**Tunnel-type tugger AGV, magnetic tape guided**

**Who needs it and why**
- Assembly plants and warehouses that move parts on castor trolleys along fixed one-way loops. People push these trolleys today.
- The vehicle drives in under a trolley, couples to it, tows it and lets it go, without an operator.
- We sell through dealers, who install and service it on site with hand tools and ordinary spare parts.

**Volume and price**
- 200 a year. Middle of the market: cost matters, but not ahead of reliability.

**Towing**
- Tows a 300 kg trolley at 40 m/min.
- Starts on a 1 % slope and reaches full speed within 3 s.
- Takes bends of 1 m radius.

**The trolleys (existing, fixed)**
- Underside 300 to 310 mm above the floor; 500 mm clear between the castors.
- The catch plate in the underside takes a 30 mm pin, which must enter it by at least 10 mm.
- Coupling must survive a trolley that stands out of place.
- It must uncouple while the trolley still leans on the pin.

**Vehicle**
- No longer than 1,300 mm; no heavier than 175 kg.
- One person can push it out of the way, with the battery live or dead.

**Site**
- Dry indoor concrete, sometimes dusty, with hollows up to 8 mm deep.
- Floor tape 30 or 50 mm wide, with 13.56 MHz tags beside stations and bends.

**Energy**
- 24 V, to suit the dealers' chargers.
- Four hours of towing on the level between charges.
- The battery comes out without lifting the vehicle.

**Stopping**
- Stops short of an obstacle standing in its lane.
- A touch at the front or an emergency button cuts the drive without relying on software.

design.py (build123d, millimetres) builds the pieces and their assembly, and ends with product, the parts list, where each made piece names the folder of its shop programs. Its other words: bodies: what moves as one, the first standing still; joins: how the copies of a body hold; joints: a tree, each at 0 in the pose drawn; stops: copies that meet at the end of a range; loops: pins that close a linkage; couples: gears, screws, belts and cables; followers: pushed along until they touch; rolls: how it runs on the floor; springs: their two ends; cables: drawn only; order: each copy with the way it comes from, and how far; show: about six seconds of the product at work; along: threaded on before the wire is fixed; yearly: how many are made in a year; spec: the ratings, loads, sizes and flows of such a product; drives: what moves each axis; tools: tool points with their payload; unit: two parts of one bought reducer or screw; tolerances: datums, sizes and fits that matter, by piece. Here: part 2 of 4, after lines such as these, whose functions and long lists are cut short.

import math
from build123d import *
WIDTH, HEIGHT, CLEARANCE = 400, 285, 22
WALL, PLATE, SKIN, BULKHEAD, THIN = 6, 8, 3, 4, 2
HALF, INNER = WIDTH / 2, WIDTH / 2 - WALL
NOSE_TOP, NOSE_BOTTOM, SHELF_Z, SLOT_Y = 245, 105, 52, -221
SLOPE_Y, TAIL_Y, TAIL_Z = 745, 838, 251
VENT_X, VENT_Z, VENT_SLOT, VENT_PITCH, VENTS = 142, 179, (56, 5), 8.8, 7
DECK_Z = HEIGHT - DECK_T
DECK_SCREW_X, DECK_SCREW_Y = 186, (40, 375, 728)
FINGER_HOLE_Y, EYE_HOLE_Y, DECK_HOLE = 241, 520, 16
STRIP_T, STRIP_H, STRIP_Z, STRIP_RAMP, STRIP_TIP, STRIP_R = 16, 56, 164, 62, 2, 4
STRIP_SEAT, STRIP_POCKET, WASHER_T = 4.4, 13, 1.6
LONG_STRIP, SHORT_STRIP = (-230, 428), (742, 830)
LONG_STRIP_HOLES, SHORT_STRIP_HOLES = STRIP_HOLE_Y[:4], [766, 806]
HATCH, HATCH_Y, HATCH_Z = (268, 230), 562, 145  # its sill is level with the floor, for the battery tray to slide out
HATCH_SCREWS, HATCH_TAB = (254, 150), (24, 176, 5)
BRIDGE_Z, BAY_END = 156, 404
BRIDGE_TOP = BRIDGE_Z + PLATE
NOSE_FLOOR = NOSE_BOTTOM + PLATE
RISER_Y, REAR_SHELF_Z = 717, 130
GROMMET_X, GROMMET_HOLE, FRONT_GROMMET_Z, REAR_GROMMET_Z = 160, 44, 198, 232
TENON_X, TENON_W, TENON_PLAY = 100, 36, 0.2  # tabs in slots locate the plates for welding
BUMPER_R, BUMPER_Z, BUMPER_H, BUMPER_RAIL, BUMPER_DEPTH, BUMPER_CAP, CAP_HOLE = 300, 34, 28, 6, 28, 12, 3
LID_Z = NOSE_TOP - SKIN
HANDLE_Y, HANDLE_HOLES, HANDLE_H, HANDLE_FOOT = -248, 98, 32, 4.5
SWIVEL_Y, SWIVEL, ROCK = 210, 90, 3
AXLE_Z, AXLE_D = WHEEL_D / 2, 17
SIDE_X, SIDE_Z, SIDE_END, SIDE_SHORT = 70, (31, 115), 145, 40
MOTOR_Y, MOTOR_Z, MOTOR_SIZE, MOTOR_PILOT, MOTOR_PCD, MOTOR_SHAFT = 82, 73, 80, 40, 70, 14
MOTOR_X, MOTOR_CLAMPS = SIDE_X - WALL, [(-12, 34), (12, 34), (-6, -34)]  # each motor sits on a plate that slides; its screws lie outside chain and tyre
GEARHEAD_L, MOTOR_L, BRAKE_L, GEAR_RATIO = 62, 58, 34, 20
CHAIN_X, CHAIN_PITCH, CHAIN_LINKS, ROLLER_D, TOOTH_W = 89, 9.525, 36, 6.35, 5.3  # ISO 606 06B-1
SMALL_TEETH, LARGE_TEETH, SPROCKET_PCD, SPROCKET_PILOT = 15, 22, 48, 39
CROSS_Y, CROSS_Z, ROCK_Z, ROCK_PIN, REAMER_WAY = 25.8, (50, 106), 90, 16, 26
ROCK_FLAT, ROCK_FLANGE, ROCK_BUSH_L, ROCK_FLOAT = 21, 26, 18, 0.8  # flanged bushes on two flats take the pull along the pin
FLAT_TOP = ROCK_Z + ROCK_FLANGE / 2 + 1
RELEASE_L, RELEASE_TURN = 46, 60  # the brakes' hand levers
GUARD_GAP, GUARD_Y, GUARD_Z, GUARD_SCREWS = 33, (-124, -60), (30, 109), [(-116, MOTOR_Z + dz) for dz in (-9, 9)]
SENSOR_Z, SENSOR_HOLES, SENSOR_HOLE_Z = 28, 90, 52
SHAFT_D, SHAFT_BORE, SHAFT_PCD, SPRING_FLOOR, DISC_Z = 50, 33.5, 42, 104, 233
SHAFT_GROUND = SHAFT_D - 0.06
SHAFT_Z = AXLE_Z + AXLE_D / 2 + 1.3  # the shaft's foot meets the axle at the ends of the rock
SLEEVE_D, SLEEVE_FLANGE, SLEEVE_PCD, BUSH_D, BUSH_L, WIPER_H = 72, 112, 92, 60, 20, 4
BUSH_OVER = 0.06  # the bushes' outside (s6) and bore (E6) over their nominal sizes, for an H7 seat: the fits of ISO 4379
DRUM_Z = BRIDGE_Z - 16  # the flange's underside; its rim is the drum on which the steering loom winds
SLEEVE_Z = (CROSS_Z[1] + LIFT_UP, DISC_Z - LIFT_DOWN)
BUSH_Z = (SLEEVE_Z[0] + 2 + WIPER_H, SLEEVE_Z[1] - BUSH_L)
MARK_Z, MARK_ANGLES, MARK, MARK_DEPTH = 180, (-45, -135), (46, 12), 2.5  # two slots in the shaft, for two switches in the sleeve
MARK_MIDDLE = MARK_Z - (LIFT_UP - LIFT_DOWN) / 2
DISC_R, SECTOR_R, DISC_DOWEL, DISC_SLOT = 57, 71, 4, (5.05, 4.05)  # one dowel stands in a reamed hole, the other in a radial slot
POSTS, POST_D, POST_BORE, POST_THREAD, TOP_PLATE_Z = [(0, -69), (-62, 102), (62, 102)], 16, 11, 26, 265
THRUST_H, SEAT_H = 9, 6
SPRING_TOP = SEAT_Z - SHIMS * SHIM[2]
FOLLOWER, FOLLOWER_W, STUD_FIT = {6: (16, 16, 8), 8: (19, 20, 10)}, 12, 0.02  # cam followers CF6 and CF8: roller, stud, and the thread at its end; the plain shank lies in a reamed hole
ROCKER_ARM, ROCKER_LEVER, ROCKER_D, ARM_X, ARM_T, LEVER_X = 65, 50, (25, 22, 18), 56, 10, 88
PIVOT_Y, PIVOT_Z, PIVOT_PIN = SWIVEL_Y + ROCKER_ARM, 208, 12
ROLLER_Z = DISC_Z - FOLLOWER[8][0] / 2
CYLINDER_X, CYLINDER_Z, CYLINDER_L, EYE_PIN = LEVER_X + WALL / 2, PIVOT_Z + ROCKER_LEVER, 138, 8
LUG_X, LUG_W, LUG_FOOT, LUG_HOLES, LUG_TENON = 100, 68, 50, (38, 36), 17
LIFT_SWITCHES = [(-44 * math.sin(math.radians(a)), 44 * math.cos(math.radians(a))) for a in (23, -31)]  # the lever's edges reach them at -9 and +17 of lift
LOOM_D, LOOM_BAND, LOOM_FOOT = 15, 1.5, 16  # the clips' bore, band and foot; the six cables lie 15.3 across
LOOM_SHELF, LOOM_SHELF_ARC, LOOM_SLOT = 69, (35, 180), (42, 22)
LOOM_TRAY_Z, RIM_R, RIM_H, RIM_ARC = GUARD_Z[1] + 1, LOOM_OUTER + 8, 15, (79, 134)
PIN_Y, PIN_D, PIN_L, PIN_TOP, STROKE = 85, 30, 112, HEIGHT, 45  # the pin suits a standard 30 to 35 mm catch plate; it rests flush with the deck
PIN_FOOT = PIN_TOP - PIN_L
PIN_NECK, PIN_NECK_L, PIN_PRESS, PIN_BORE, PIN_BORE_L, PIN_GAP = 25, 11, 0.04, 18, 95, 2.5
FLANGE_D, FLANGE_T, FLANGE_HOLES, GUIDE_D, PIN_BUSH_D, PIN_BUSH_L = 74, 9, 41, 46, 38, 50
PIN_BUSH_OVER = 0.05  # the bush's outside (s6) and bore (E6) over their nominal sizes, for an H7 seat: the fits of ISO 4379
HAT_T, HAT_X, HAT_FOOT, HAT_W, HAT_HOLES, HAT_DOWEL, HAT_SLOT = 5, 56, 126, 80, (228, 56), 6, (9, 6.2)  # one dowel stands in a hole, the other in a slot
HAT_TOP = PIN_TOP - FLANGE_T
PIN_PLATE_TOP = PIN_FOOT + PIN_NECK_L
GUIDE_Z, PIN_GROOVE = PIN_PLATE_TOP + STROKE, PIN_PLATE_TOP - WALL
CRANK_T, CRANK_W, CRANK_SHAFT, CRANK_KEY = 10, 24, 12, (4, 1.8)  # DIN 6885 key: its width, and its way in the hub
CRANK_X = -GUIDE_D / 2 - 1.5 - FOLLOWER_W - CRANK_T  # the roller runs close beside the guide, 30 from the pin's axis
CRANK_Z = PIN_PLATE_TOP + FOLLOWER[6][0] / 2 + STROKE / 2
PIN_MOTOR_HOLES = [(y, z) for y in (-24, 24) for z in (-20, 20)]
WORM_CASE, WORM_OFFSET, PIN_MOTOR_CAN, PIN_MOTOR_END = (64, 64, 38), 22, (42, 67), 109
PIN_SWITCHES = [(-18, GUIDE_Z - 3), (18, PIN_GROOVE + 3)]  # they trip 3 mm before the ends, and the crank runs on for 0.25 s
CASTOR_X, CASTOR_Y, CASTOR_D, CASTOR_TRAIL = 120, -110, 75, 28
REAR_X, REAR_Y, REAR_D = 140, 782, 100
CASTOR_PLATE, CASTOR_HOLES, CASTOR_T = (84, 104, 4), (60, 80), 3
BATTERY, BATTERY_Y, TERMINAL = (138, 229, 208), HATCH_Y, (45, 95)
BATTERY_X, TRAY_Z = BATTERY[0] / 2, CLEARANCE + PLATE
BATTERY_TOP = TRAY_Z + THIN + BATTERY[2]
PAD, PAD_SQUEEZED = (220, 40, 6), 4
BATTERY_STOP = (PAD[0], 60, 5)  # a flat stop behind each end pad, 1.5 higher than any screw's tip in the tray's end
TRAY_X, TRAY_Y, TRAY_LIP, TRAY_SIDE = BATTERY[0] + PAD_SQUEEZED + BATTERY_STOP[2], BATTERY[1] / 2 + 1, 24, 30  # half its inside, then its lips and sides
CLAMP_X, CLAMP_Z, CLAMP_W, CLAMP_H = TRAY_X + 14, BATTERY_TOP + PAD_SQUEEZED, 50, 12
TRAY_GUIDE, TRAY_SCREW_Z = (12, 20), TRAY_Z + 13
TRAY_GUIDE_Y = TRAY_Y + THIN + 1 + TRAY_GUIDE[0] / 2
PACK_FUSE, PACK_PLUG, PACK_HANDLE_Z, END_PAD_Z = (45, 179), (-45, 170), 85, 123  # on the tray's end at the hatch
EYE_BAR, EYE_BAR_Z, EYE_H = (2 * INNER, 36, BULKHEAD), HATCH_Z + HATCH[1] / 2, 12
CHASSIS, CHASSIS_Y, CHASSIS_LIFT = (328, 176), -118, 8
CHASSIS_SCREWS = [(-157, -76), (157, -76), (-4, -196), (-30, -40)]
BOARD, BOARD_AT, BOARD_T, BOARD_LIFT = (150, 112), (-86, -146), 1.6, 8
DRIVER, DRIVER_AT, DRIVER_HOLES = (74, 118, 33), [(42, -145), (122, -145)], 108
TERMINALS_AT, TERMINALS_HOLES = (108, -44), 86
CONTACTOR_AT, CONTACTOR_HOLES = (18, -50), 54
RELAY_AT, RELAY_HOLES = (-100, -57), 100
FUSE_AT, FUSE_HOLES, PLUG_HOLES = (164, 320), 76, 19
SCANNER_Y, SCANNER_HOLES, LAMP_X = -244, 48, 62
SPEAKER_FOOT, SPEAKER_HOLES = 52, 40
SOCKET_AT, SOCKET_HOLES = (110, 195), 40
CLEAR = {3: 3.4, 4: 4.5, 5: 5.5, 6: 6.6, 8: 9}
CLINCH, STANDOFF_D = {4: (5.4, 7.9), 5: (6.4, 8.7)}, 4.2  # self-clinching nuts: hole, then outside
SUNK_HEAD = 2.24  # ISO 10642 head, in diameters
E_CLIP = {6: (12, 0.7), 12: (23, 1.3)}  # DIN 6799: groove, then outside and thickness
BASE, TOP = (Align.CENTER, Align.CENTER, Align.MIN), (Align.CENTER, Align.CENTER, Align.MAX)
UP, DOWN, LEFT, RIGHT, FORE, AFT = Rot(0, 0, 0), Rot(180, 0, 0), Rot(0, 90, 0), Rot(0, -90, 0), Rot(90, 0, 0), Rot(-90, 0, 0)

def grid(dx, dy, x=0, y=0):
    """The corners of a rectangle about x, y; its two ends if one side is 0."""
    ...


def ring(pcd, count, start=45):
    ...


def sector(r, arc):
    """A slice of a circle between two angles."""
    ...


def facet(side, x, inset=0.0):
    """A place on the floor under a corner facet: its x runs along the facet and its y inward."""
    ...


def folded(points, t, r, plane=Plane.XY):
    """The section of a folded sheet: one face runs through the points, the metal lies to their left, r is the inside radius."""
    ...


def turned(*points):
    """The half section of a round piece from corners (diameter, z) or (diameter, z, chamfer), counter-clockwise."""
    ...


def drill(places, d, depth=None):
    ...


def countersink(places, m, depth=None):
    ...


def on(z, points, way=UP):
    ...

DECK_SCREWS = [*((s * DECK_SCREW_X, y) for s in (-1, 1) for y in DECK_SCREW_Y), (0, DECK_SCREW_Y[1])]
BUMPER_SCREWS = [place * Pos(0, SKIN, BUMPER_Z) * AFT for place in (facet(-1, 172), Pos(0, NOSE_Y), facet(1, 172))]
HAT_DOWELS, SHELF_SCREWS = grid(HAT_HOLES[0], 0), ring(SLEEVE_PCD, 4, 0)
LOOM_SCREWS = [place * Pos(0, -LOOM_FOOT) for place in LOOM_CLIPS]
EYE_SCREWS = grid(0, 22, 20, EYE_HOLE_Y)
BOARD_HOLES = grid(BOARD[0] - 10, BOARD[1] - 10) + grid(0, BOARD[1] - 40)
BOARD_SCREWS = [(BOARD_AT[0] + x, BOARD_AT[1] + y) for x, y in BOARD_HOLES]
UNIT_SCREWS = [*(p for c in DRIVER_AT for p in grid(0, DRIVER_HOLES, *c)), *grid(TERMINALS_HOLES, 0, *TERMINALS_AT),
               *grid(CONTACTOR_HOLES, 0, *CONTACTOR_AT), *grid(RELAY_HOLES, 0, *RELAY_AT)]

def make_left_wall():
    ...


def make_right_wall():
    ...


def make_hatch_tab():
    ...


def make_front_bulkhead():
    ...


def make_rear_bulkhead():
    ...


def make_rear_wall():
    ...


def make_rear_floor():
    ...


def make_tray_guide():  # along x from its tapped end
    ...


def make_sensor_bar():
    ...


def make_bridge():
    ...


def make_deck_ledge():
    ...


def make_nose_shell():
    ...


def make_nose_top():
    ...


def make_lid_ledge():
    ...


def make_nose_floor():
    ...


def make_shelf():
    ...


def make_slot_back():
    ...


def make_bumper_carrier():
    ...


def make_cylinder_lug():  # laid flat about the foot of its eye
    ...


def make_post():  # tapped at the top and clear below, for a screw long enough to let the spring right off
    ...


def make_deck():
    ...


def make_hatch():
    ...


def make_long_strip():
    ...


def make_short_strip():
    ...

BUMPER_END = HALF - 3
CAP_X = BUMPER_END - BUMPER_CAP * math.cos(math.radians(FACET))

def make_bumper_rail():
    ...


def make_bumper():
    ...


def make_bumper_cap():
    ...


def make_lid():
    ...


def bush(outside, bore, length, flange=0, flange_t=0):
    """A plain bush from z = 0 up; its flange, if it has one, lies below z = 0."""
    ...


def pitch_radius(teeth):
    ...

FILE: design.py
def chain_pins():
    """Where the rollers lie, as (y, z) from the axle: the first sits on the wheel's sprocket and the rest follow a link apart."""
    big, small, motor = pitch_radius(LARGE_TEETH), pitch_radius(SMALL_TEETH), Vector(-MOTOR_Y, MOTOR_Z - AXLE_Z)
    lean, line = math.acos((big - small) / motor.length), math.atan2(motor.Y, motor.X)
    way = lambda a: Vector(math.cos(a), math.sin(a))
    on_big, on_small = (1 - lean / math.pi) * LARGE_TEETH, lean / math.pi * SMALL_TEETH
    free = (CHAIN_LINKS - on_big - on_small) / 2
    pins = []
    for k in range(CHAIN_LINKS):
        if k <= on_big:
            pins.append(way(line + lean + k * math.tau / LARGE_TEETH) * big)
        elif k <= on_big + free:
            pins.append(way(line - lean) * big + (motor + way(line - lean) * (small - big)) * ((k - on_big) / free))
        elif k <= on_big + free + on_small:
            pins.append(motor + way(line - lean + (k - on_big - free) * math.tau / SMALL_TEETH) * small)
        else:
            pins.append(way(line + lean) * big + (motor + way(line + lean) * (small - big)) * ((CHAIN_LINKS - k) / free))
    return pins, motor


def teeth(count, seated):
    """A sprocket's outline, with one gap toward the point seated."""
    r, seat = pitch_radius(count), ROLLER_D / 2 + 0.03
    with BuildSketch() as wheel:
        Circle(r + 2.2)
        with PolarLocations(r, count, math.degrees(math.atan2(seated.Y, seated.X))):
            Circle(seat, mode=Mode.SUBTRACT)
            Polygon((-seat / 2, seat * 0.866), (-seat / 2, -seat * 0.866), (3, -5.43), (3, 5.43), align=None, mode=Mode.SUBTRACT)
    return wheel.sketch


def make_wheel_sprocket():
    with BuildPart() as sprocket:
        extrude(teeth(LARGE_TEETH, chain_pins()[0][0]), amount=TOOTH_W / 2, both=True)
        Hole(SPROCKET_PILOT / 2)
        drill(ring(SPROCKET_PCD, 4), CLEAR[5])
    return sprocket.part


def make_motor_sprocket():
    pins, motor = chain_pins()
    with BuildPart() as sprocket:
        extrude(teeth(SMALL_TEETH, min((p - motor for p in pins), key=lambda v: v.X)), amount=TOOTH_W / 2, both=True)
        Cylinder(15, 17, align=BASE)
        Hole(MOTOR_SHAFT / 2)
        Box(5, MOTOR_SHAFT / 2 + 2.3, 40, align=(Align.CENTER, Align.MIN, Align.CENTER), mode=Mode.SUBTRACT)  # DIN 6885 keyway
        drill([Pos(0, 15, 12) * AFT], 5, 8)
    return sprocket.part


def make_chain():
    pins, inside = chain_pins()[0], 5.72 / 2
    with BuildPart() as chain:
        with BuildSketch(Plane.XY.offset(-6.6)):
            with Locations(*pins):
                Circle(1.64)
        extrude(amount=13.2)
        with BuildSketch(Plane.XY.offset(-inside)):
            with Locations(*pins):
                Circle(ROLLER_D / 2)
        extrude(amount=2 * inside)
        for first, z in ((0, inside), (0, -inside - 1.3), (1, inside + 1.4), (1, -inside - 2.7)):
            with BuildSketch(Plane.XY.offset(z)):
                for k in range(first, CHAIN_LINKS, 2):
                    a, b = pins[k - 1], pins[k]
                    SlotCenterPoint((a + b) / 2, b, 8.2)
            extrude(amount=1.3)
    return chain.part


def make_gearhead():  # its face is at z = 0
    with BuildPart() as head:
        with BuildSketch():
            RectangleRounded(MOTOR_SIZE, MOTOR_SIZE, 8)
        extrude(amount=-14)
        with BuildSketch(Plane.XY.offset(-GEARHEAD_L)):
            RectangleRounded(MOTOR_SIZE, MOTOR_SIZE, 8)
        extrude(amount=12)
        Cylinder(MOTOR_SIZE / 2 - 1, GEARHEAD_L, align=TOP)
        Cylinder(MOTOR_PILOT / 2, 3, align=BASE)
        Hole((MOTOR_SHAFT + 0.1) / 2)
        drill(on(0, ring(MOTOR_PCD, 4)), 6, 13)
    return head.part


def make_gearhead_shaft():
    with BuildPart() as shaft:
        revolve(turned((0, -40), (MOTOR_SHAFT, -40), (MOTOR_SHAFT, 42, 0.5), (0, 42)))
        with Locations((0, MOTOR_SHAFT / 2 - 3, 31)):
            Box(5, 5, 18, align=(Align.CENTER, Align.MIN, Align.CENTER))  # DIN 6885 key
    return shaft.part


def make_drive_motor():
    with BuildPart() as motor:
        with BuildSketch() as section:
            Rectangle(MOTOR_SIZE, MOTOR_SIZE)
            chamfer(section.vertices(), 9)
        extrude(amount=-MOTOR_L)
        Hole(7.05)
        with Locations((0, 0, -MOTOR_L / 2)):
            Cylinder(20.5, 42, mode=Mode.SUBTRACT)
    return motor.part


def make_motor_rotor():
    with BuildPart() as rotor:
        revolve(turned((0, -MOTOR_L - 22), (14, -MOTOR_L - 22), (14, -49), (40, -49), (40, -9), (14, -9), (14, GEARHEAD_L - 40.1), (0, GEARHEAD_L - 40.1)))
    return rotor.part


def make_motor_brake():
    with BuildPart() as brake:
        revolve(turned((0, -BRAKE_L), (62, -BRAKE_L, 2), (62, 0), (14.1, 0), (14.1, -24), (0, -24)))
        with Locations((0, 39, -14)):
            Box(26, 22, 24)
        drill([Pos(0, 0, -BRAKE_L) * DOWN], 10.1, 8)
    return brake.part


def make_brake_lever():  # turned up, its cam holds the brake open without power
    with BuildPart() as lever:
        with BuildSketch(Plane.XY.offset(-0.1)):
            Circle(12)
            SlotCenterPoint((-RELEASE_L / 2, 0), (0, 0), 12)
        extrude(amount=-5)
        with Locations((-RELEASE_L, 0, -1)):
            Cylinder(5, 22, align=TOP)
        with Locations((0, 0, -1)):
            Cylinder(5, 8.5, align=BASE)
    return lever.part


def bar_sensor(length):
    with BuildPart() as sensor:
        with BuildSketch():
            with Locations((0, SENSOR_Z + 20)):
                RectangleRounded(length, 40, 3)
        extrude(amount=18)
        drill(grid(SENSOR_HOLES, 0, 0, SENSOR_HOLE_Z), CLEAR[4])
    return sensor.part


def make_tape_sensor():
    return bar_sensor(190)


def make_tag_reader():
    return bar_sensor(110)


# Swivel shaft, suspension and drive lift

def radial(angle, r, z):
    """A place on the swivel's shaft or sleeve: its z points outward, its y up."""
    return Rot(0, 0, angle) * Pos(r, 0, z) * Plane.YZ.location


DISC_SCREWS, DISC_DOWELS = ring(SHAFT_PCD, 6, 0), ring(SHAFT_PCD, 2, 90)


def make_swivel_shaft():  # z is the height above the floor
    d = SHAFT_GROUND
    with BuildPart() as shaft:
        revolve(turned((0, SHAFT_Z), (d, SHAFT_Z, 0.5), (d, DISC_Z, 1), (SHAFT_BORE, DISC_Z, 0.5), (SHAFT_BORE, SPRING_FLOOR), (0, SPRING_FLOOR)))
        with Locations(*on(FLAT_TOP, grid(0, 2 * ROCK_FLAT + 10))):
            Box(SHAFT_D, 10, FLAT_TOP - SHAFT_Z, align=TOP, mode=Mode.SUBTRACT)
        drill([Pos(0, 0, ROCK_Z) * FORE], ROCK_PIN + 4)
        drill(on(DISC_Z, DISC_SCREWS), 4, 12)
        drill(on(DISC_Z, DISC_DOWELS), DISC_DOWEL - 0.02, 11)
        for angle in MARK_ANGLES:  # both switches see a slot when the drive stands straight, and only one at either end of the swivel
            with BuildSketch(Plane(radial(angle, SHAFT_D / 2, MARK_MIDDLE))):
                SlotOverall(*MARK, rotation=90)
            extrude(amount=-MARK_DEPTH, mode=Mode.SUBTRACT)
    return shaft.part


def make_rock_bush():  # its flange bears on a cross wall, and is the part that wears
    return bush(ROCK_PIN + 4.05, ROCK_PIN + 0.06, ROCK_BUSH_L, ROCK_FLANGE, CROSS_Y - ROCK_FLAT - ROCK_FLOAT / 2)


def clevis_pin(d, grip, groove):
    """A headed pin whose shank runs down from z = 0, with a groove for an E-clip past the grip."""
    shank, width = d - 0.04, E_CLIP[groove][1] + 0.05
    end = -grip - width - 2.5
    with BuildPart() as pin:
        revolve(turned((0, end), (shank, end, 0.6), (shank, -grip - width), (groove, -grip - width), (groove, -grip), (shank, -grip), (shank, 0), (d + 5, 0), (d + 5, 3, 0.5), (0, 3)))
    return pin.part


ROCK_GRIP, EYE_GRIP = 2 * (CROSS_Y + PLATE) + 0.5, 20.4


def make_rock_pin():
    return clevis_pin(ROCK_PIN, ROCK_GRIP, 12)


def make_eye_pin():
    return clevis_pin(EYE_PIN, EYE_GRIP, 6)


def make_sleeve():  # z is the height above the floor
    (low, high), under, lip, seat = SLEEVE_Z, DRUM_Z, SHAFT_D + 1, BUSH_D - 2
    with BuildPart() as sleeve:
        revolve(turned((lip, low, 0.5), (SLEEVE_D, low, 0.5), (SLEEVE_D, under), (SLEEVE_FLANGE, under, 0.5), (SLEEVE_FLANGE, BRIDGE_Z, 0.5), (SLEEVE_D, BRIDGE_Z),
                       (SLEEVE_D, high, 1), (BUSH_D, high, 0.8), (BUSH_D, BUSH_Z[0]), (seat, BUSH_Z[0]), (seat, BUSH_Z[0] - WIPER_H), (lip, BUSH_Z[0] - WIPER_H)))
        drill(ring(SLEEVE_PCD, 4), 8)
        drill(on(under, SHELF_SCREWS, DOWN), 4, 10)
        drill([radial(angle, SLEEVE_D / 2, MARK_Z) for angle in MARK_ANGLES], 8, 10)
    return sleeve.part


def make_swivel_bush():  # only the press holds it against the sliding shaft
    return bush(BUSH_D + BUSH_OVER, SHAFT_D + BUSH_OVER, BUSH_L)


def wiper(rod, outside):
    """A scraper whose thin lip, at the top, lies lightly on the rod."""
    with BuildPart() as ring_:
        revolve(turned((rod + 3, 0), (outside, 0), (outside, WIPER_H), (rod - 0.2, WIPER_H), (rod - 0.2, WIPER_H - 0.5), (rod + 3, WIPER_H - 1)))
    return ring_.part


def make_swivel_wiper():
    return wiper(SHAFT_GROUND, BUSH_D - 2)


def disc_blank():
    """The lift disc before its slot is milled from a drilled hole."""
    spread = 180 - SWIVEL - math.degrees(math.asin(POST_D / 2 / -POSTS[0][1]))
    with BuildPart() as disc:
        with BuildSketch():  # the sector meets the front post at the ends of the swivel
            Circle(SECTOR_R)
            Polygon((0, 0), (200 * math.tan(math.radians(spread)), 200), (-200 * math.tan(math.radians(spread)), 200), align=None, mode=Mode.INTERSECT)
            Circle(DISC_R)
        extrude(amount=PLATE)
        Hole((SHAFT_BORE + 0.5) / 2)
        drill(DISC_SCREWS, CLEAR[4])
        drill(DISC_DOWELS[:1], DISC_DOWEL + 0.02)
        drill(DISC_DOWELS[1:], DISC_DOWEL - 0.5)
    return disc.part


def make_lift_disc():
    with BuildPart() as disc:
        add(disc_blank())
        with BuildSketch():
            with Locations(DISC_DOWELS[1]):
                SlotOverall(*DISC_SLOT, rotation=90)
        extrude(amount=PLATE, mode=Mode.SUBTRACT)
    return disc.part


def make_spring_seat():
    top = SEAT_H + THRUST_H + PLATE - 1
    with BuildPart() as seat:
        revolve(turned((0, -20), (21, -20, 1), (21, 0), (32, 0), (32, SEAT_H, 0.5), (16.95, SEAT_H), (16.95, top, 1), (0, top)))
    return seat.part


def make_top_plate():
    (_, front), _, (x, back) = POSTS
    with BuildPart() as plate:
        with BuildSketch() as outline:
            Polygon((-12, front - 13), (12, front - 13), (40, 0), (x + 14, back - 8), (x + 14, back + 13), (-x - 14, back + 13), (-x - 14, back - 8), (-40, 0), align=None)
            fillet(outline.vertices(), 10)
        extrude(amount=PLATE)
        Hole(17.3 / 2)
        drill(POSTS, CLEAR[8])
    return plate.part


def tube(outside, bore, length):
    with BuildPart() as part:
        Cylinder(outside / 2, length, align=BASE)
        Hole(bore / 2)
    return part.part


# The drive spring is 84 longer than it sits, and the post screws run 102 into their posts: they wind it down, and let it right off.
DRIVE_SPRING = dict(wire=4.5, outer=32, active_coils=21, free_length=226, fitted_length=SPRING_TOP - SPRING_FLOOR)  # 9.6 N/mm, 805 N
PIN_SPRING = dict(wire=1.8, outer=17, active_coils=42, free_length=229, fitted_length=PIN_BORE_L + PIN_GAP)  # 0.73 N/mm: 95 N with the pin down, 63 N with it up


def make_drive_spring():
    return tube(DRIVE_SPRING["outer"], DRIVE_SPRING["outer"] - 2 * DRIVE_SPRING["wire"], DRIVE_SPRING["fitted_length"])


def make_rocker():  # the shaft that ties both arms to the levers, along z
    (middle, arm, lever), journal, collar, end = ROCKER_D, PIVOT_PIN - 0.04, LUG_X - 1.7, LUG_X + WALL + 1
    half = [(middle, ARM_X, 0.5), (arm, ARM_X), (arm, LEVER_X, 0.5), (lever, LEVER_X), (lever, collar, 0.5), (journal, collar), (journal, end, 0.6), (0, end)]
    with BuildPart() as shaft:
        revolve(turned(*((d, -z, *edge) for d, z, *edge in half[::-1]), *half))
    return shaft.part


def make_rocker_arm():  # laid flat about the pivot
    tip = (-ROCKER_ARM, ROLLER_Z - PIVOT_Z)
    with BuildPart() as arm:
        with BuildSketch():
            Polygon((-8, -17), (-8, 13), (-26, 13), (tip[0] + 2, tip[1] + 8), (tip[0] - 3, tip[1] + 8), (tip[0] - 11, tip[1] + 2), (tip[0] - 8, tip[1] - 12), align=None)
            Circle(19)
        extrude(amount=ARM_T)
        Hole((ROCKER_D[1] + TENON_PLAY) / 2)
        drill([tip], 8 + STUD_FIT)
    return arm.part


def make_rocker_lever():  # one takes the cylinder, the other passes the end switches
    with BuildPart() as lever:
        with BuildSketch():
            Circle(16)
            Polygon((-15, 4), (15, 4), (10.8, ROCKER_LEVER), (-10.8, ROCKER_LEVER), align=None)
            with Locations((0, ROCKER_LEVER)):
                Circle(10.8)
        extrude(amount=WALL)
        Hole((ROCKER_D[2] + TENON_PLAY) / 2)
        drill([(0, ROCKER_LEVER)], EYE_PIN)
    return lever.part


def bolted_lug(top, switches=()):
    """An angle that carries an end of the rocker, about the pivot; its foot points to +x. It lines up on the journal before its screws are tightened."""
    foot = BRIDGE_TOP - PIVOT_Z
    with BuildPart() as lug:
        extrude(folded([(0, top), (0, foot), (LUG_FOOT, foot)], WALL, 8, Plane.XZ), amount=LUG_W / 2, both=True)
        fillet(lug.edges().filter_by(Axis.X).group_by(Axis.Z)[-1], 8)
        drill([LEFT], PIVOT_PIN + 4)
        drill(grid(0, LUG_HOLES[1], LUG_HOLES[0]), CLEAR[8])
        for y, z in switches:
            drill([Pos(0, -y, z) * LEFT], 8)
    return lug.part


def make_pivot_lug():
    return bolted_lug(17)


def make_switch_lug():
    return bolted_lug(53, LIFT_SWITCHES)


def make_rocker_bush():
    return bush(PIVOT_PIN + 4.04, PIVOT_PIN + 0.05, WALL, 21, 1.4)


def follower_stud(m):
    """A cam follower's stud, down from its shoulder at z = 0."""
    with BuildPart() as part:
        revolve(turned((0, -FOLLOWER[m][1]), (m, -FOLLOWER[m][1], 0.6), (m, 0), (m + 5, 0), (m + 5, 1), (m + 2, 1), (m + 2, FOLLOWER_W - 1), (m + 5, FOLLOWER_W - 1), (m + 5, FOLLOWER_W), (0, FOLLOWER_W)))
    return part.part


def follower_roller(m):
    return bush(FOLLOWER[m][0], m + 2.04, FOLLOWER_W - 2.1)


def make_lift_stud():
    return follower_stud(8)


def make_lift_roller():
    return follower_roller(8)


def clevis(y, way):
    """The slot and pin hole at an end of the cylinder."""
    with Locations((0, y - way * 3.5, 0)):
        Box(WALL + 0.4, 29, 30, mode=Mode.SUBTRACT)
    drill([Pos(0, y, 0) * LEFT], EYE_PIN + 0.05)


def make_lift_cylinder():  # along y from its tail pin
    with BuildPart() as case:
        with BuildSketch(Plane.XZ.offset(-19)):
            with Locations((19, 0)):
                SlotOverall(76, 38)
        extrude(amount=-26)
        with Locations(Pos(0, -10, 0) * AFT):
            Cylinder(10, 30, align=BASE)
        with Locations(Pos(0, 45, 0) * AFT):
            Cylinder(15, 63, align=BASE)
        with Locations(Pos(38, 45, 0) * AFT):
            Cylinder(18, 72, align=BASE)
        drill([Pos(0, 108, 0) * AFT], 20.1, 74)
        clevis(0, -1)
    return case.part


def make_lift_rod():
    with BuildPart() as rod:
        with Locations(Pos(0, 46, 0) * AFT):
            Cylinder(10, CYLINDER_L + 10 - 46, align=BASE)
        clevis(CYLINDER_L, 1)
    return rod.part


def make_end_switch():  # its face is at z = 0
    with BuildPart() as switch:
        revolve(turned((0, 0), (8, 0, 0.5), (8, 28), (6, 28), (6, 34), (0, 34)))
    return switch.part


# Steering loom

def make_slot_trim():  # z = 0 is the bridge's underside
    with BuildPart() as trim:
        for z, height, lip in ((-2, 2, 5), (0, PLATE, 0), (PLATE, 2, 5)):
            with BuildSketch(Plane.XY.offset(z)):
                SlotOverall(*(size + lip for size in LOOM_SLOT))
                SlotOverall(*(size - 4 for size in LOOM_SLOT), mode=Mode.SUBTRACT)
            extrude(amount=height)
    return trim.part


def make_loom_clip():  # the cables run along x
    r = LOOM_D / 2 + LOOM_BAND
    with BuildPart() as clip:
        with BuildSketch(Plane.YZ):
            Rectangle(LOOM_FOOT + 6, LOOM_BAND, align=(Align.MAX, Align.MIN))
            with Locations((0, r)):
                Circle(r)
                Circle(LOOM_D / 2, mode=Mode.SUBTRACT)
        extrude(amount=7, both=True)
        drill([(0, -LOOM_FOOT)], CLEAR[5])
    return clip.part


def make_loom_shelf():  # under the sleeve's flange, it carries the inner run
    with BuildPart() as shelf:
        with BuildSketch():
            Circle(SLEEVE_FLANGE / 2)
            add(sector(LOOM_SHELF, LOOM_SHELF_ARC))
        extrude(amount=THIN)
        Hole((SLEEVE_D + 0.6) / 2)
        drill(SHELF_SCREWS, CLEAR[4])
    return shelf.part


def make_loom_tray():  # behind the drive frame, it carries the outer run
    r, corner, wing = RIM_R + SKIN, -SIDE_X - WALL - 4, SIDE_END - 18
    with BuildPart() as tray:
        with BuildSketch() as outline:
            Polygon((SIDE_X, SIDE_END), (SIDE_X, r + 1), (-r, r + 1), (-r, wing), (corner, wing), (corner, SIDE_END), align=None)
            Circle(r, mode=Mode.INTERSECT)
            fillet(outline.vertices().filter_by(lambda v: abs(v.X - corner) < 0.01), 6)
        extrude(amount=SKIN)
        drill([(LOOM_SCREWS[1].position.X, LOOM_SCREWS[1].position.Y - SWIVEL_Y)], 5)
    return tray.part


def make_loom_rim():  # the outer run leans on it
    with BuildPart() as rim:
        with BuildSketch():
            add(sector(RIM_R + SKIN, RIM_ARC))
            Circle(RIM_R, mode=Mode.SUBTRACT)
        extrude(amount=RIM_H)
    return rim.part


# Tow pin unit, about the pin's axis; z is the height above the floor

def make_tow_pin():
    d, neck, lead, groove = PIN_D - 0.03, PIN_NECK + PIN_PRESS, PIN_NECK - 0.05, PIN_GROOVE  # the plate is pressed on up to the shoulder
    with BuildPart() as pin:
        revolve(turned((PIN_BORE, PIN_FOOT, 0.5), (lead, PIN_FOOT, 0.6), (lead, groove - 1.3), (23.9, groove - 1.3), (23.9, groove), (neck, groove), (neck, PIN_PLATE_TOP),
                       (d, PIN_PLATE_TOP), (d, PIN_TOP, 1.5), (0, PIN_TOP), (0, PIN_FOOT + PIN_BORE_L), (PIN_BORE, PIN_FOOT + PIN_BORE_L)))
    return pin.part


def make_pin_flange():
    low, shoulder, seat = GUIDE_Z, GUIDE_Z + PIN_BUSH_L, PIN_BUSH_D - 2
    with BuildPart() as flange:
        revolve(turned((PIN_BUSH_D, low, 0.6), (GUIDE_D, low, 0.8), (GUIDE_D, HAT_TOP), (FLANGE_D, HAT_TOP), (FLANGE_D, PIN_TOP, 0.5), (PIN_D + 0.6, PIN_TOP, 0.4),
                       (PIN_D + 0.6, shoulder + WIPER_H), (seat, shoulder + WIPER_H), (seat, shoulder), (PIN_BUSH_D, shoulder)))
        countersink(on(PIN_TOP, grid(FLANGE_HOLES, FLANGE_HOLES)), 5)
    return flange.part


def make_pin_bush():  # only the press holds it against the sinking pin
    return bush(PIN_BUSH_D + PIN_BUSH_OVER, PIN_D + PIN_BUSH_OVER, PIN_BUSH_L)


def make_wiper():
    return wiper(PIN_D - 0.03, PIN_BUSH_D - 2)


def make_pin_bracket():
    out, under = HAT_X + HAT_T, HAT_TOP - HAT_T
    with BuildPart() as hat:
        extrude(folded([(-HAT_FOOT, BRIDGE_TOP), (-HAT_X, BRIDGE_TOP), (-HAT_X, under), (HAT_X, under), (HAT_X, BRIDGE_TOP), (HAT_FOOT, BRIDGE_TOP)], HAT_T, HAT_T, Plane.XZ), amount=HAT_W / 2, both=True)
        with Locations((HAT_X - 1, 0, BRIDGE_TOP)):  # the slot that keeps the pin from turning
            Box(20, 12.6, GUIDE_Z + 2 - BRIDGE_TOP, align=(Align.MIN, Align.CENTER, Align.MIN), mode=Mode.SUBTRACT)
        drill(on(HAT_TOP, [(0, 0)]), GUIDE_D + 0.4, HAT_T)
        drill(on(HAT_TOP, grid(FLANGE_HOLES, FLANGE_HOLES)), 5, HAT_T)
        drill(grid(*HAT_HOLES), CLEAR[8])
        drill(HAT_DOWELS[:1], HAT_DOWEL + 0.1)
        with BuildSketch(Plane.XY.offset(BRIDGE_TOP)):
            with Locations(HAT_DOWELS[1]):
                SlotOverall(*HAT_SLOT)
        extrude(amount=HAT_T, mode=Mode.SUBTRACT)
        drill([Pos(-out, 0, CRANK_Z) * RIGHT], CRANK_SHAFT + 4, HAT_T)
        drill([Pos(-out, y, CRANK_Z + z) * RIGHT for y, z in PIN_MOTOR_HOLES], CLEAR[5], HAT_T)
        drill([Pos(out, y, z) * LEFT for y, z in PIN_SWITCHES], 8, HAT_T)
    return hat.part


def make_pin_plate():
    with BuildPart() as plate:
        with BuildSketch():
            with Locations(((CRANK_X + CRANK_T + 1.5 + HAT_X - 2) / 2, 0)):
                RectangleRounded(HAT_X - 2 - (CRANK_X + CRANK_T + 1.5), 58, 3)
            with Locations((HAT_X, 0)):
                Rectangle(14, 12)
        extrude(amount=WALL)
        Hole(PIN_NECK / 2)
    return plate.part


def make_spring_rod():
    collar = PIN_FOOT - PIN_GAP - BRIDGE_TOP
    with BuildPart() as rod:
        revolve(turned((0, 0), (24, 0, 0.5), (24, collar, 0.5), (12.5, collar), (12.5, collar + 74, 1), (0, collar + 74)))
        drill([DOWN], 6, 12)
    return rod.part


def make_pin_spring():
    return tube(PIN_SPRING["outer"], PIN_SPRING["outer"] - 2 * PIN_SPRING["wire"], PIN_SPRING["fitted_length"])


def crank_blank():
    """The crank before its keyway: its shaft lies along z, its roller toward -y."""
    with BuildPart() as crank:
        with BuildSketch():
            with Locations((0, -STROKE / 4)):
                SlotCenterToCenter(STROKE / 2, CRANK_W, rotation=90)
        extrude(amount=CRANK_T)
        Hole(CRANK_SHAFT / 2)
        drill([(0, -STROKE / 2)], 6 + STUD_FIT)
        drill([Pos(-CRANK_W / 2, 0, CRANK_T / 2) * RIGHT], 4, CRANK_W / 2)
    return crank.part


def make_crank():
    with BuildPart() as crank:
        add(crank_blank())
        Box(CRANK_SHAFT / 2 + CRANK_KEY[1], CRANK_KEY[0], CRANK_T, align=(Align.MIN, Align.CENTER, Align.MIN), mode=Mode.SUBTRACT)
    return crank.part


def make_roller_stud():
    return follower_stud(6)


def make_roller():
    return follower_roller(6)


def make_pin_motor():  # its face is at z = 0, its motor toward +x
    (can, length), axis = PIN_MOTOR_CAN, Pos(0, -WORM_OFFSET, -PIN_MOTOR_CAN[0] / 2 - 1) * LEFT
    with BuildPart() as motor:
        with BuildSketch():
            RectangleRounded(*WORM_CASE[:2], 8)
        extrude(amount=-WORM_CASE[2])
        with Locations(axis):
            Cylinder(13, PIN_MOTOR_END - length, align=BASE)
        with Locations(axis * Pos(0, 0, PIN_MOTOR_END)):
            Cylinder(can / 2, length, align=TOP)
        drill([UP], CRANK_SHAFT + 0.06, 24)
        drill(on(0, PIN_MOTOR_HOLES), 5, 10)
    return motor.part


def make_pin_motor_shaft():
    d, end = CRANK_SHAFT - 0.02, HAT_T + HAT_X + CRANK_X + CRANK_T - 0.5
    with BuildPart() as shaft:
        revolve(turned((0, -23.5), (d, -23.5), (d, end, 0.5), (0, end)))
        with Locations((CRANK_SHAFT / 2 + CRANK_KEY[1] - 0.2, 0, end - 1)):
            Box(CRANK_KEY[0], CRANK_KEY[0], 8, align=(Align.MAX, Align.CENTER, Align.MAX))  # DIN 6885 key
    return shaft.part


def make_circlip():  # DIN 471, for 25
    with BuildPart() as clip:
        with BuildSketch():
            with Locations((0, 0.6)):
                Circle(14.4)
            with Locations((0, -14)):
                RectangleRounded(11, 5, 2)
            Circle(23.9 / 2, mode=Mode.SUBTRACT)
            with Locations((0, -14)):
                Rectangle(2, 8, mode=Mode.SUBTRACT)
        extrude(amount=1.2)
    return clip.part


# Support wheels; z = 0 is the mounting face

def castor_plate():
    with BuildPart() as plate:
        with BuildSketch():
            RectangleRounded(*CASTOR_PLATE[:2], 8)
        extrude(amount=-CASTOR_PLATE[2])
        drill(grid(*CASTOR_HOLES), CLEAR[8])
    return plate.part


def fork(top, axle_y, axle_z):
    """Two legs from a crown at top down to an axle."""
    with BuildPart() as legs:
        with BuildSketch(Plane.YZ):
            Polygon((-28, top), (-28, top - 10), (axle_y - 11, axle_z - 4), (axle_y + 12, axle_z), (28 + axle_y / 4, top - 10), (28, top), align=None)
            with Locations((axle_y, axle_z)):
                Circle(12.5)
        extrude(amount=18 + CASTOR_T, both=True)
        with Locations((0, 0, top - CASTOR_T)):
            Box(36, 200, 200, align=TOP, mode=Mode.SUBTRACT)
        with Locations(Pos(0, axle_y, axle_z) * LEFT):
            Cylinder(6, 50)
    return legs.part


def support_wheel(d):
    with BuildPart() as wheel:
        revolve(turned((12.06, -17.8), (26, -17.8), (26, -9), (d - 20, -9), (d - 20, -16), (d, -16, 3), (d, 16, 3), (d - 20, 16), (d - 20, 9), (26, 9), (26, 17.8), (12.06, 17.8)))
    return wheel.part


def make_castor_plate():
    with BuildPart() as plate:
        add(castor_plate())
        revolve(turned((0, -24), (28, -24), (28, -21.1), (16, -21.1), (16, -11), (64, -11), (64, -4), (0, -4)))
    return plate.part


def make_castor_fork():
    with BuildPart() as swivel:
        add(fork(-18, CASTOR_TRAIL, CASTOR_D / 2 - NOSE_BOTTOM))
        with Locations((0, 0, -11.05)):
            Cylinder(32, 7, align=TOP)
        drill([UP], 16.06, 22)
    return swivel.part


def make_castor_wheel():
    return support_wheel(CASTOR_D)


def make_rear_fork():
    with BuildPart() as bracket:
        add(castor_plate())
        add(fork(-CASTOR_PLATE[2], 0, REAR_D / 2 - REAR_SHELF_Z))
    return bracket.part


def make_rear_wheel():
    return support_wheel(REAR_D)


# Batteries and electrics

def make_battery():
    with BuildPart() as battery:
        with BuildSketch():
            RectangleRounded(*BATTERY[:2], 5)
        extrude(amount=BATTERY[2])
        chamfer(battery.edges().group_by(Axis.Z)[0], 2)
        with Locations(*on(BATTERY[2], grid(0, 2 * TERMINAL[1], TERMINAL[0]))):
            Cylinder(8, 4, align=BASE)
        drill(on(BATTERY[2] + 4, grid(0, 2 * TERMINAL[1], TERMINAL[0])), 6, 12)
    return battery.part


def on_tray_end(y, z):
    """A place on the outside of the tray's end at the hatch: its z points out, its y up."""
    return Plane((-TRAY_X - THIN, y, z), (0, -1, 0), (-1, 0, 0)).location


PACK_FUSE_AT, PACK_PLUG_AT, PACK_HANDLE_AT = on_tray_end(*PACK_FUSE) * Rot(0, 0, 90), on_tray_end(*PACK_PLUG) * Rot(0, 0, 90), on_tray_end(0, PACK_HANDLE_Z)
PACK_FUSE_SCREWS = [PACK_FUSE_AT * Pos(*p) for p in grid(0, FUSE_HOLES)]
PACK_PLUG_SCREWS = [PACK_PLUG_AT * Pos(*p) for p in grid(PLUG_HOLES, 0, 0, 22)]  # through the pack's half

PACK_HANDLE_SCREWS = [PACK_HANDLE_AT * Pos(*p) for p in grid(HANDLE_HOLES, 0)]
TRAY_SCREWS = [on_tray_end(s * TRAY_GUIDE_Y, TRAY_SCREW_Z) for s in (-1, 1)]


def make_battery_tray():  # a drawer that takes both batteries, their fuse and their plug out through the hatch; z is the height above the floor
    x, y, lip, under, bend = TRAY_X + THIN, TRAY_Y + THIN, TRAY_X + TRAY_LIP, CLAMP_Z - THIN, 2 * THIN + 1
    with BuildPart() as tray:
        extrude(folded([(-lip, under), (-x, under), (-x, TRAY_Z), (x, TRAY_Z), (x, under), (lip, under)], THIN, THIN, Plane.XZ), amount=y - bend, both=True)
        with BuildSketch(Plane.YZ):  # the ends narrow to the clamp
            Polygon((-y, 0), (y, 0), (y, 200), (CLAMP_W / 2, under - 12), (CLAMP_W / 2, CLAMP_Z), (-CLAMP_W / 2, CLAMP_Z), (-CLAMP_W / 2, under - 12), (-y, 200), align=None)
        extrude(amount=lip, both=True, mode=Mode.INTERSECT)
        extrude(folded([(-y, TRAY_Z + TRAY_SIDE), (-y, TRAY_Z), (y, TRAY_Z), (y, TRAY_Z + TRAY_SIDE)], THIN, THIN, Plane.YZ), amount=x - bend, both=True)
        with BuildSketch(Plane(on_tray_end(0, TRAY_SCREW_Z + 2))):  # two ears that are screwed to the guides
            RectangleRounded(2 * TRAY_GUIDE_Y + 15, 19, 3)
        extrude(amount=-THIN)
        drill(TRAY_SCREWS, CLEAR[6], THIN)
        drill(PACK_FUSE_SCREWS + PACK_PLUG_SCREWS, CLINCH[4][0], THIN)
        drill(PACK_HANDLE_SCREWS, CLINCH[5][0], THIN)
        drill(on(CLAMP_Z, grid(2 * CLAMP_X, 0)), CLINCH[5][0], THIN)
    return tray.part


def make_battery_clamp():  # a channel that presses a pad onto both batteries with 450 N
    half = CLAMP_W / 2
    with BuildPart() as clamp:
        extrude(folded([(-half, CLAMP_H), (-half, 0), (half, 0), (half, CLAMP_H)], THIN, THIN, Plane.YZ), amount=TRAY_X + TRAY_LIP, both=True)
        drill(grid(2 * CLAMP_X, 0), CLEAR[5])
    return clamp.part


def make_battery_stop():
    with BuildPart() as stop:
        Box(*BATTERY_STOP, align=BASE)
    return stop.part


def make_battery_pad():
    with BuildPart() as pad:
        Box(*PAD, align=BASE)
    return pad.part


def make_terminal_boot():  # stretched 4% over its post; its lead leaves toward +x
    with BuildPart() as boot:
        Cylinder(10, 14, align=BASE)
        with Locations(Pos(0, 0, 8.5) * LEFT):
            Cylinder(5, 20, align=BASE)
            Cylinder(3.5, 20, align=BASE, mode=Mode.SUBTRACT)
        Cylinder(7.7, 12.5, align=BASE, mode=Mode.SUBTRACT)
    return boot.part


def make_trolley_sensor():
    with BuildPart() as sensor:
        with Locations((10, 0, 0)):
            Box(34, 32, EYE_H, align=BASE)
        Cylinder(6.5, EYE_H + 3, align=BASE)
        drill([(x, y - EYE_HOLE_Y) for x, y in EYE_SCREWS], CLEAR[3])
    return sensor.part


def make_electrics_plate():
    with BuildPart() as plate:
        with BuildSketch():
            with Locations((0, CHASSIS_Y)):
                RectangleRounded(*CHASSIS, 8)
        extrude(amount=THIN)
        drill(CHASSIS_SCREWS, CLEAR[4])
        drill(UNIT_SCREWS, CLINCH[4][0])
        drill(BOARD_SCREWS, STANDOFF_D)
    return plate.part


def make_controller_board():
    with BuildPart() as board:
        Box(*BOARD, BOARD_T, align=BASE)
        drill(BOARD_HOLES, 3.2)
    return board.part


def footed_box(size, span, along_y=False):
    """A bought unit's case with a screw foot at each end."""
    with BuildPart() as unit:
        Box(*size, align=BASE)
        fillet(unit.edges().filter_by(Axis.Z), 2)
        with BuildSketch():
            SlotCenterToCenter(span, 11, rotation=90 if along_y else 0)
        extrude(amount=4)
        drill(grid(0, span) if along_y else grid(span, 0), CLEAR[4])
    return unit.part


def make_motor_driver():
    with BuildPart() as driver:
        add(footed_box((DRIVER[0], DRIVER[1] - 22, DRIVER[2]), DRIVER_HOLES, True))
        with Locations((0, -8, DRIVER[2])), GridLocations(8, 0, 8, 1):
            Box(4.5, 70, 6, align=TOP, mode=Mode.SUBTRACT)
        with Locations((0, 38, DRIVER[2])):
            Box(66, 12, 9, align=BASE)
    return driver.part


def make_terminal_block():
    with BuildPart() as block:
        add(footed_box((TERMINALS_HOLES - 12, 24, 24), TERMINALS_HOLES))
        with Locations((0, 0, 24)), GridLocations(12, 0, 6, 1):
            Box(9, 24, 6, align=TOP, mode=Mode.SUBTRACT)
    return block.part


def make_contactor():
    with BuildPart() as contactor:
        add(footed_box((CONTACTOR_HOLES - 12, 38, 44), CONTACTOR_HOLES))
        with Locations(*on(44, grid(22, 0))):
            Cylinder(5, 8, align=BASE)
    return contactor.part


def make_safety_relay():
    return footed_box((RELAY_HOLES - 12, 45, 56), RELAY_HOLES)


def make_fuse_holder():
    return footed_box((24, FUSE_HOLES - 12, 24), FUSE_HOLES, True)


def make_battery_plug():  # both halves, mated; the vehicle's half, toward -y, pulls off with its leads
    with BuildPart() as plug:
        Box(37, 82, 16, align=BASE)
        drill(grid(PLUG_HOLES, 0, 0, 22), CLEAR[4])
    return plug.part


def make_charge_socket():
    with BuildPart() as socket:
        with BuildSketch():
            SlotCenterToCenter(SOCKET_HOLES, 12)
            Circle(15.5)
        extrude(amount=3)
        Cylinder(12, 26, align=TOP)
        drill(on(3, [(0, 0)]), 19, 16)
        drill(grid(SOCKET_HOLES, 0), CLEAR[4])
    return socket.part


def make_socket_cap():
    with BuildPart() as cap:
        revolve(turned((0, -6), (19, -6, 0.5), (19, 0), (28, 0), (28, 3, 1), (0, 3)))
    return cap.part


def make_scanner():
    with BuildPart() as scanner:
        Box(SCANNER_HOLES + 14, 42, 16, align=TOP)
        revolve(turned((0, -44), (34, -44, 2), (42, -16), (0, -16)))
        drill(grid(SCANNER_HOLES, 0), 4, 10)
    return scanner.part


def make_lamp():
    with BuildPart() as lamp:
        revolve(turned((0, -16), (12, -16, 0.6), (12, 0), (24, 0), (24, 14), (0, 14)))
        fillet(lamp.edges().filter_by(GeomType.CIRCLE).sort_by(Axis.Z)[-1], 9)
    return lamp.part


def make_speaker():  # it stands on the floor behind a vent field
    z = VENT_Z - NOSE_FLOOR
    with BuildPart() as speaker:
        with Locations((0, 16, 0)):
            Box(56, SPEAKER_FOOT - 10, 3, align=(Align.CENTER, Align.MIN, Align.MIN))
            Box(56, 3, z, align=(Align.CENTER, Align.MIN, Align.MIN))
        with Locations(Pos(0, 6, z) * AFT):
            Cylinder(32, 14, align=BASE)
            Cylinder(18, 32, align=BASE)
            Cone(28, 9, 10, align=BASE, mode=Mode.SUBTRACT)
        drill(grid(SPEAKER_HOLES, 0, 0, SPEAKER_FOOT), CLEAR[4])
    return speaker.part


def grommet(hole, bore, wall):
    lip = hole + (hole - bore) * 0.75
    with BuildPart() as part:
        revolve(turned((bore, -2), (lip, -2, 1), (lip, 0), (hole, 0), (hole, wall), (lip, wall), (lip, wall + 2, 1), (bore, wall + 2)))
    return part.part


# Standard parts

def screw(m, length, *head):
    """The shank runs down from z = 0; head is the half section above it."""
    with BuildPart() as part:
        revolve(turned((0, -length), (m, -length, 0.1 * m), *head))
    return part.part


def with_socket(part, m, top, depth):
    with BuildPart() as keyed:
        add(part)
        with BuildSketch(Plane.XY.offset(top)):
            RegularPolygon(0.32 * m, 6, major_radius=False)
        extrude(amount=-depth, mode=Mode.SUBTRACT)
    return keyed.part


def cap_screw(m, length):
    d = {3: 5.5, 4: 7, 5: 8.5, 6: 10, 8: 13}[m]
    return with_socket(screw(m, length, (m, 0), (d, 0), (d, m, 0.1 * m), (0, m)), m, m, 0.55 * m)


def button_screw(m, length):
    d, h = {4: 7.6, 5: 9.5, 6: 10.5, 8: 14}[m], 0.55 * m
    return with_socket(screw(m, length, (m, 0), (d, 0), (d, 0.15 * h), (0.9 * d, 0.4 * h), (0.8 * m, h), (0, h)), m, h, 0.3 * m)


def sunk_screw(m, length):
    return with_socket(screw(m, length, (m, -(SUNK_HEAD - 1) * m / 2), (SUNK_HEAD * m, 0), (0, 0)), m, 0, 0.4 * m)


def pan_screw(m, length):
    d, h = {3: (5.6, 2.4), 4: (8, 3.1)}[m]
    with BuildPart() as part:
        add(screw(m, length, (m, 0), (d, 0), (d, 0.45 * h), (0.6 * d, h), (0, h)))
        with Locations((0, 0, h)):
            Box(m, 0.2 * m, 0.55 * h, align=TOP, mode=Mode.SUBTRACT)
            Box(0.2 * m, m, 0.55 * h, align=TOP, mode=Mode.SUBTRACT)
    return part.part


def stud(m, length):
    return screw(m, length, (m, 0), (0, 0))


def dowel(d, length):
    with BuildPart() as pin:
        revolve(turned((0, 0), (d, 0, 0.1 * d), (d, length, 0.1 * d), (0, length)))
    return pin.part


def nut(m, flats, height):
    with BuildPart() as part:
        with BuildSketch():
            RegularPolygon(flats / 2, 6, major_radius=False)
        extrude(amount=height)
        Hole(m / 2)
    return part.part


def hex_bolt(m, length):
    flats, height = {8: (13, 5.3)}[m]
    with BuildPart() as part:
        add(stud(m, length))
        with BuildSketch():
            RegularPolygon(flats / 2, 6, major_radius=False)
        extrude(amount=height)
    return part.part


def clinch_nut(m):
    hole, outside = CLINCH[m]
    with BuildPart() as part:
        revolve(turned((m, -0.9), (hole, -0.9), (hole, 0), (outside, 0), (outside, 2), (m, 2)))
    return part.part


def e_clip(groove):
    outside, t = E_CLIP[groove]
    with BuildPart() as clip:
        with BuildSketch():
            Circle(outside / 2)
            Circle(groove / 2, mode=Mode.SUBTRACT)
            Rectangle(outside, 0.84 * groove, align=(Align.MIN, Align.CENTER), mode=Mode.SUBTRACT)
        extrude(amount=t)
    return clip.part


# Places

FLAT_YZ = Plane.YZ.location  # a flat piece's x along the vehicle's y, its y upward
DRIVE, PIN, ROCKER = Pos(0, SWIVEL_Y), Pos(0, PIN_Y), Pos(0, PIVOT_Y, PIVOT_Z)
HALVES = [DRIVE, DRIVE * Rot(0, 0, 180)]
WHEELS = [half * Pos(0, 0, AXLE_Z) * FLAT_YZ for half in HALVES]
MOTORS = [half * Pos(MOTOR_X, -MOTOR_Y, MOTOR_Z) * FLAT_YZ for half in HALVES]
CLAMP_SEATS = [motor * place for motor in MOTORS for place in on(2 * WALL, MOTOR_CLAMPS)]
SENSORS = [half * Pos(0, -SIDE_END) * FORE for half in HALVES]
GUARD_POSTS = [half * Pos(SIDE_X + WALL, y, z) * LEFT for half in HALVES for y, z in GUARD_SCREWS]
CYLINDER = Pos(CYLINDER_X, PIVOT_Y - CYLINDER_L, CYLINDER_Z)
EYES = [CYLINDER * Pos(EYE_GRIP / 2, y) * LEFT for y in (0, CYLINDER_L)]
LUGS = [ROCKER * Rot(0, 0, turn) * Pos(LUG_X) for turn in (0, 180)]
LIFT_STUDS = [Pos(s * ARM_X, SWIVEL_Y, ROLLER_Z) * way for s, way in ((1, RIGHT), (-1, LEFT))]
BRAKE_LEVERS = [place * Pos(0, 0, -GEARHEAD_L - MOTOR_L - BRAKE_L) * Rot(0, 0, RELEASE_TURN / 2) for place in MOTORS]
ROCK_PIN_AT = DRIVE * Pos(0, CROSS_Y + PLATE, ROCK_Z) * AFT
PIN_MOTOR = PIN * Pos(-HAT_X - HAT_T, 0, CRANK_Z) * FLAT_YZ
CRANK = PIN * Pos(CRANK_X, 0, CRANK_Z) * FLAT_YZ
CRANK_PIN = CRANK * Pos(0, -STROKE / 2)
SWITCHES = [*(PIN * Pos(HAT_X - 1, y, z) * LEFT for y, z in PIN_SWITCHES), *(ROCKER * Pos(-LEVER_X - WALL - 1, y, z) * RIGHT for y, z in LIFT_SWITCHES),
            *(DRIVE * radial(angle, SHAFT_D / 2 + 1, MARK_Z) for angle in MARK_ANGLES)]
SWITCH_NUTS = [place * Pos(0, 0, (1 + HAT_T, LUG_X - LEVER_X - 1, (SLEEVE_D - SHAFT_D) / 2 - 1)[k // 2]) for k, place in enumerate(SWITCHES)]
BATTERIES = [Pos(s * BATTERY_X, BATTERY_Y, TRAY_Z + THIN) * Rot(0, 0, turn) for s, turn in ((1, 0), (-1, 180))]
PACK, POLE_X = Pos(0, BATTERY_Y), BATTERY_X + TERMINAL[0]
STOPS = [PACK * Rot(0, 0, turn) * Pos(-TRAY_X, 0, END_PAD_Z) * FLAT_YZ for turn in (0, 180)]
PADS = [PACK * Pos(0, 0, CLAMP_Z) * DOWN, *(place * Pos(0, 0, BATTERY_STOP[2]) for place in STOPS)]
BOOTS = [PACK * Pos(i * POLE_X, j * TERMINAL[1], BATTERY_TOP) * Rot(0, 0, turn) for i, j, turn in ((1, -1, 180), (1, 1, 195), (-1, 1, 180), (-1, -1, 0))]
HATCH_AT = Pos(-INNER - SKIN, HATCH_Y, HATCH_Z) * FLAT_YZ
SOCKET = Pos(SOCKET_AT[0], TAIL_Y, SOCKET_AT[1]) * AFT
STRIP_SEATS = [Pos(-HALF - STRIP_SEAT, y, STRIP_Z) * RIGHT for y in LONG_STRIP_HOLES + SHORT_STRIP_HOLES]
LAMPS = grid(2 * LAMP_X, 0, 0, SCANNER_Y)
GROMMETS = [Pos(s * GROMMET_X, y, z) * AFT for y, z in ((0, FRONT_GROMMET_Z), (BAY_END, REAR_GROMMET_Z)) for s in (1, -1)]


def strip_at(span):
    return Plane((-HALF, span[0], STRIP_Z), (0, 1, 0), (-1, 0, 0)).location


def up(places, z):
    return [place * Pos(0, 0, z) for place in places]


def within(places, inner):
    return [place * spot for place in places for spot in inner]


def copies(piece, places):
    return [place * piece for place in places]


if __name__ == "__main__":
    assembly = Compound(children=[
        Pos(INNER) * FLAT_YZ * make_left_wall(),  # Left wall-1
        Pos(-HALF) * FLAT_YZ * make_right_wall(),  # Right wall-1
        Pos() * make_front_bulkhead(),  # Front bulkhead-1
        Pos() * make_rear_bulkhead(),  # Rear bulkhead-1
        Pos() * make_rear_wall(),  # Rear wall-1
        Pos() * make_rear_floor(),  # Rear floor-1
        Pos(0, 0, BRIDGE_Z) * make_bridge(),  # Bridge-1
        *copies(make_deck_ledge(), on(DECK_Z - WALL, grid(2 * DECK_SCREW_X, 0))),  # Deck ledge
        *copies(make_hatch_tab(), [HATCH_AT * Rot(0, 0, turn) * Pos(HATCH[0] / 2, 0, SKIN) for turn in (0, 180)]),  # Hatch tab
        Pos(0, 0, NOSE_BOTTOM) * make_nose_shell(),  # Nose shell-1
        Pos(0, 0, LID_Z) * make_nose_top(),  # Nose top-1
        Pos(0, 0, LID_Z - SKIN) * make_lid_ledge(),  # Lid ledge-1
        Pos(0, 0, NOSE_BOTTOM) * make_nose_floor(),  # Nose floor-1
        Pos(0, 0, SHELF_Z - SKIN) * make_shelf(),  # Shelf-1
        Pos(0, SLOT_Y, SHELF_Z) * FORE * make_slot_back(),  # Slot back-1
        Pos() * make_bumper_carrier(),  # Bumper carrier-1
        *copies(make_tray_guide(), on(TRAY_Z, grid(0, 2 * TRAY_GUIDE_Y, -TRAY_X, BATTERY_Y))),  # Tray guide
        Pos(0, EYE_HOLE_Y, EYE_BAR_Z) * make_sensor_bar(),  # Sensor bar-1
        *copies(make_post(), within([DRIVE], on(BRIDGE_Z, POSTS))),  # Post
        Pos(LEVER_X, PIVOT_Y - CYLINDER_L, BRIDGE_TOP) * FLAT_YZ * make_cylinder_lug(),  # Cylinder lug-1

        Pos(0, 0, DECK_Z) * make_deck(),  # Deck-1
        *copies(sunk_screw(4, 10), on(HEIGHT, DECK_SCREWS)),  # Deck screw
        HATCH_AT * make_hatch(),  # Hatch-1
        *copies(sunk_screw(4, 8), within([HATCH_AT], on(0, grid(*HATCH_SCREWS), DOWN))),  # Hatch screw
        strip_at(LONG_STRIP) * make_long_strip(),  # Long strip-1
        strip_at(SHORT_STRIP) * make_short_strip(),  # Short strip-1
        *copies(tube(12, 6.4, WASHER_T), STRIP_SEATS),  # Strip washer
        *copies(cap_screw(6, 12), up(STRIP_SEATS, WASHER_T)),  # Strip screw
        Pos(0, 0, BUMPER_Z) * make_bumper_rail(),  # Bumper rail-1
        Pos(0, 0, BUMPER_Z) * make_bumper(),  # Bumper-1
        *copies(make_bumper_cap(), [facet(s, (BUMPER_END + CAP_X) / 2) * Pos(0, 0, BUMPER_Z) for s in (-1, 1)]),  # Bumper cap
        *copies(button_screw(5, 8), BUMPER_SCREWS),  # Bumper screw

        Pos(0, 0, LID_Z) * make_lid(),  # Lid-1
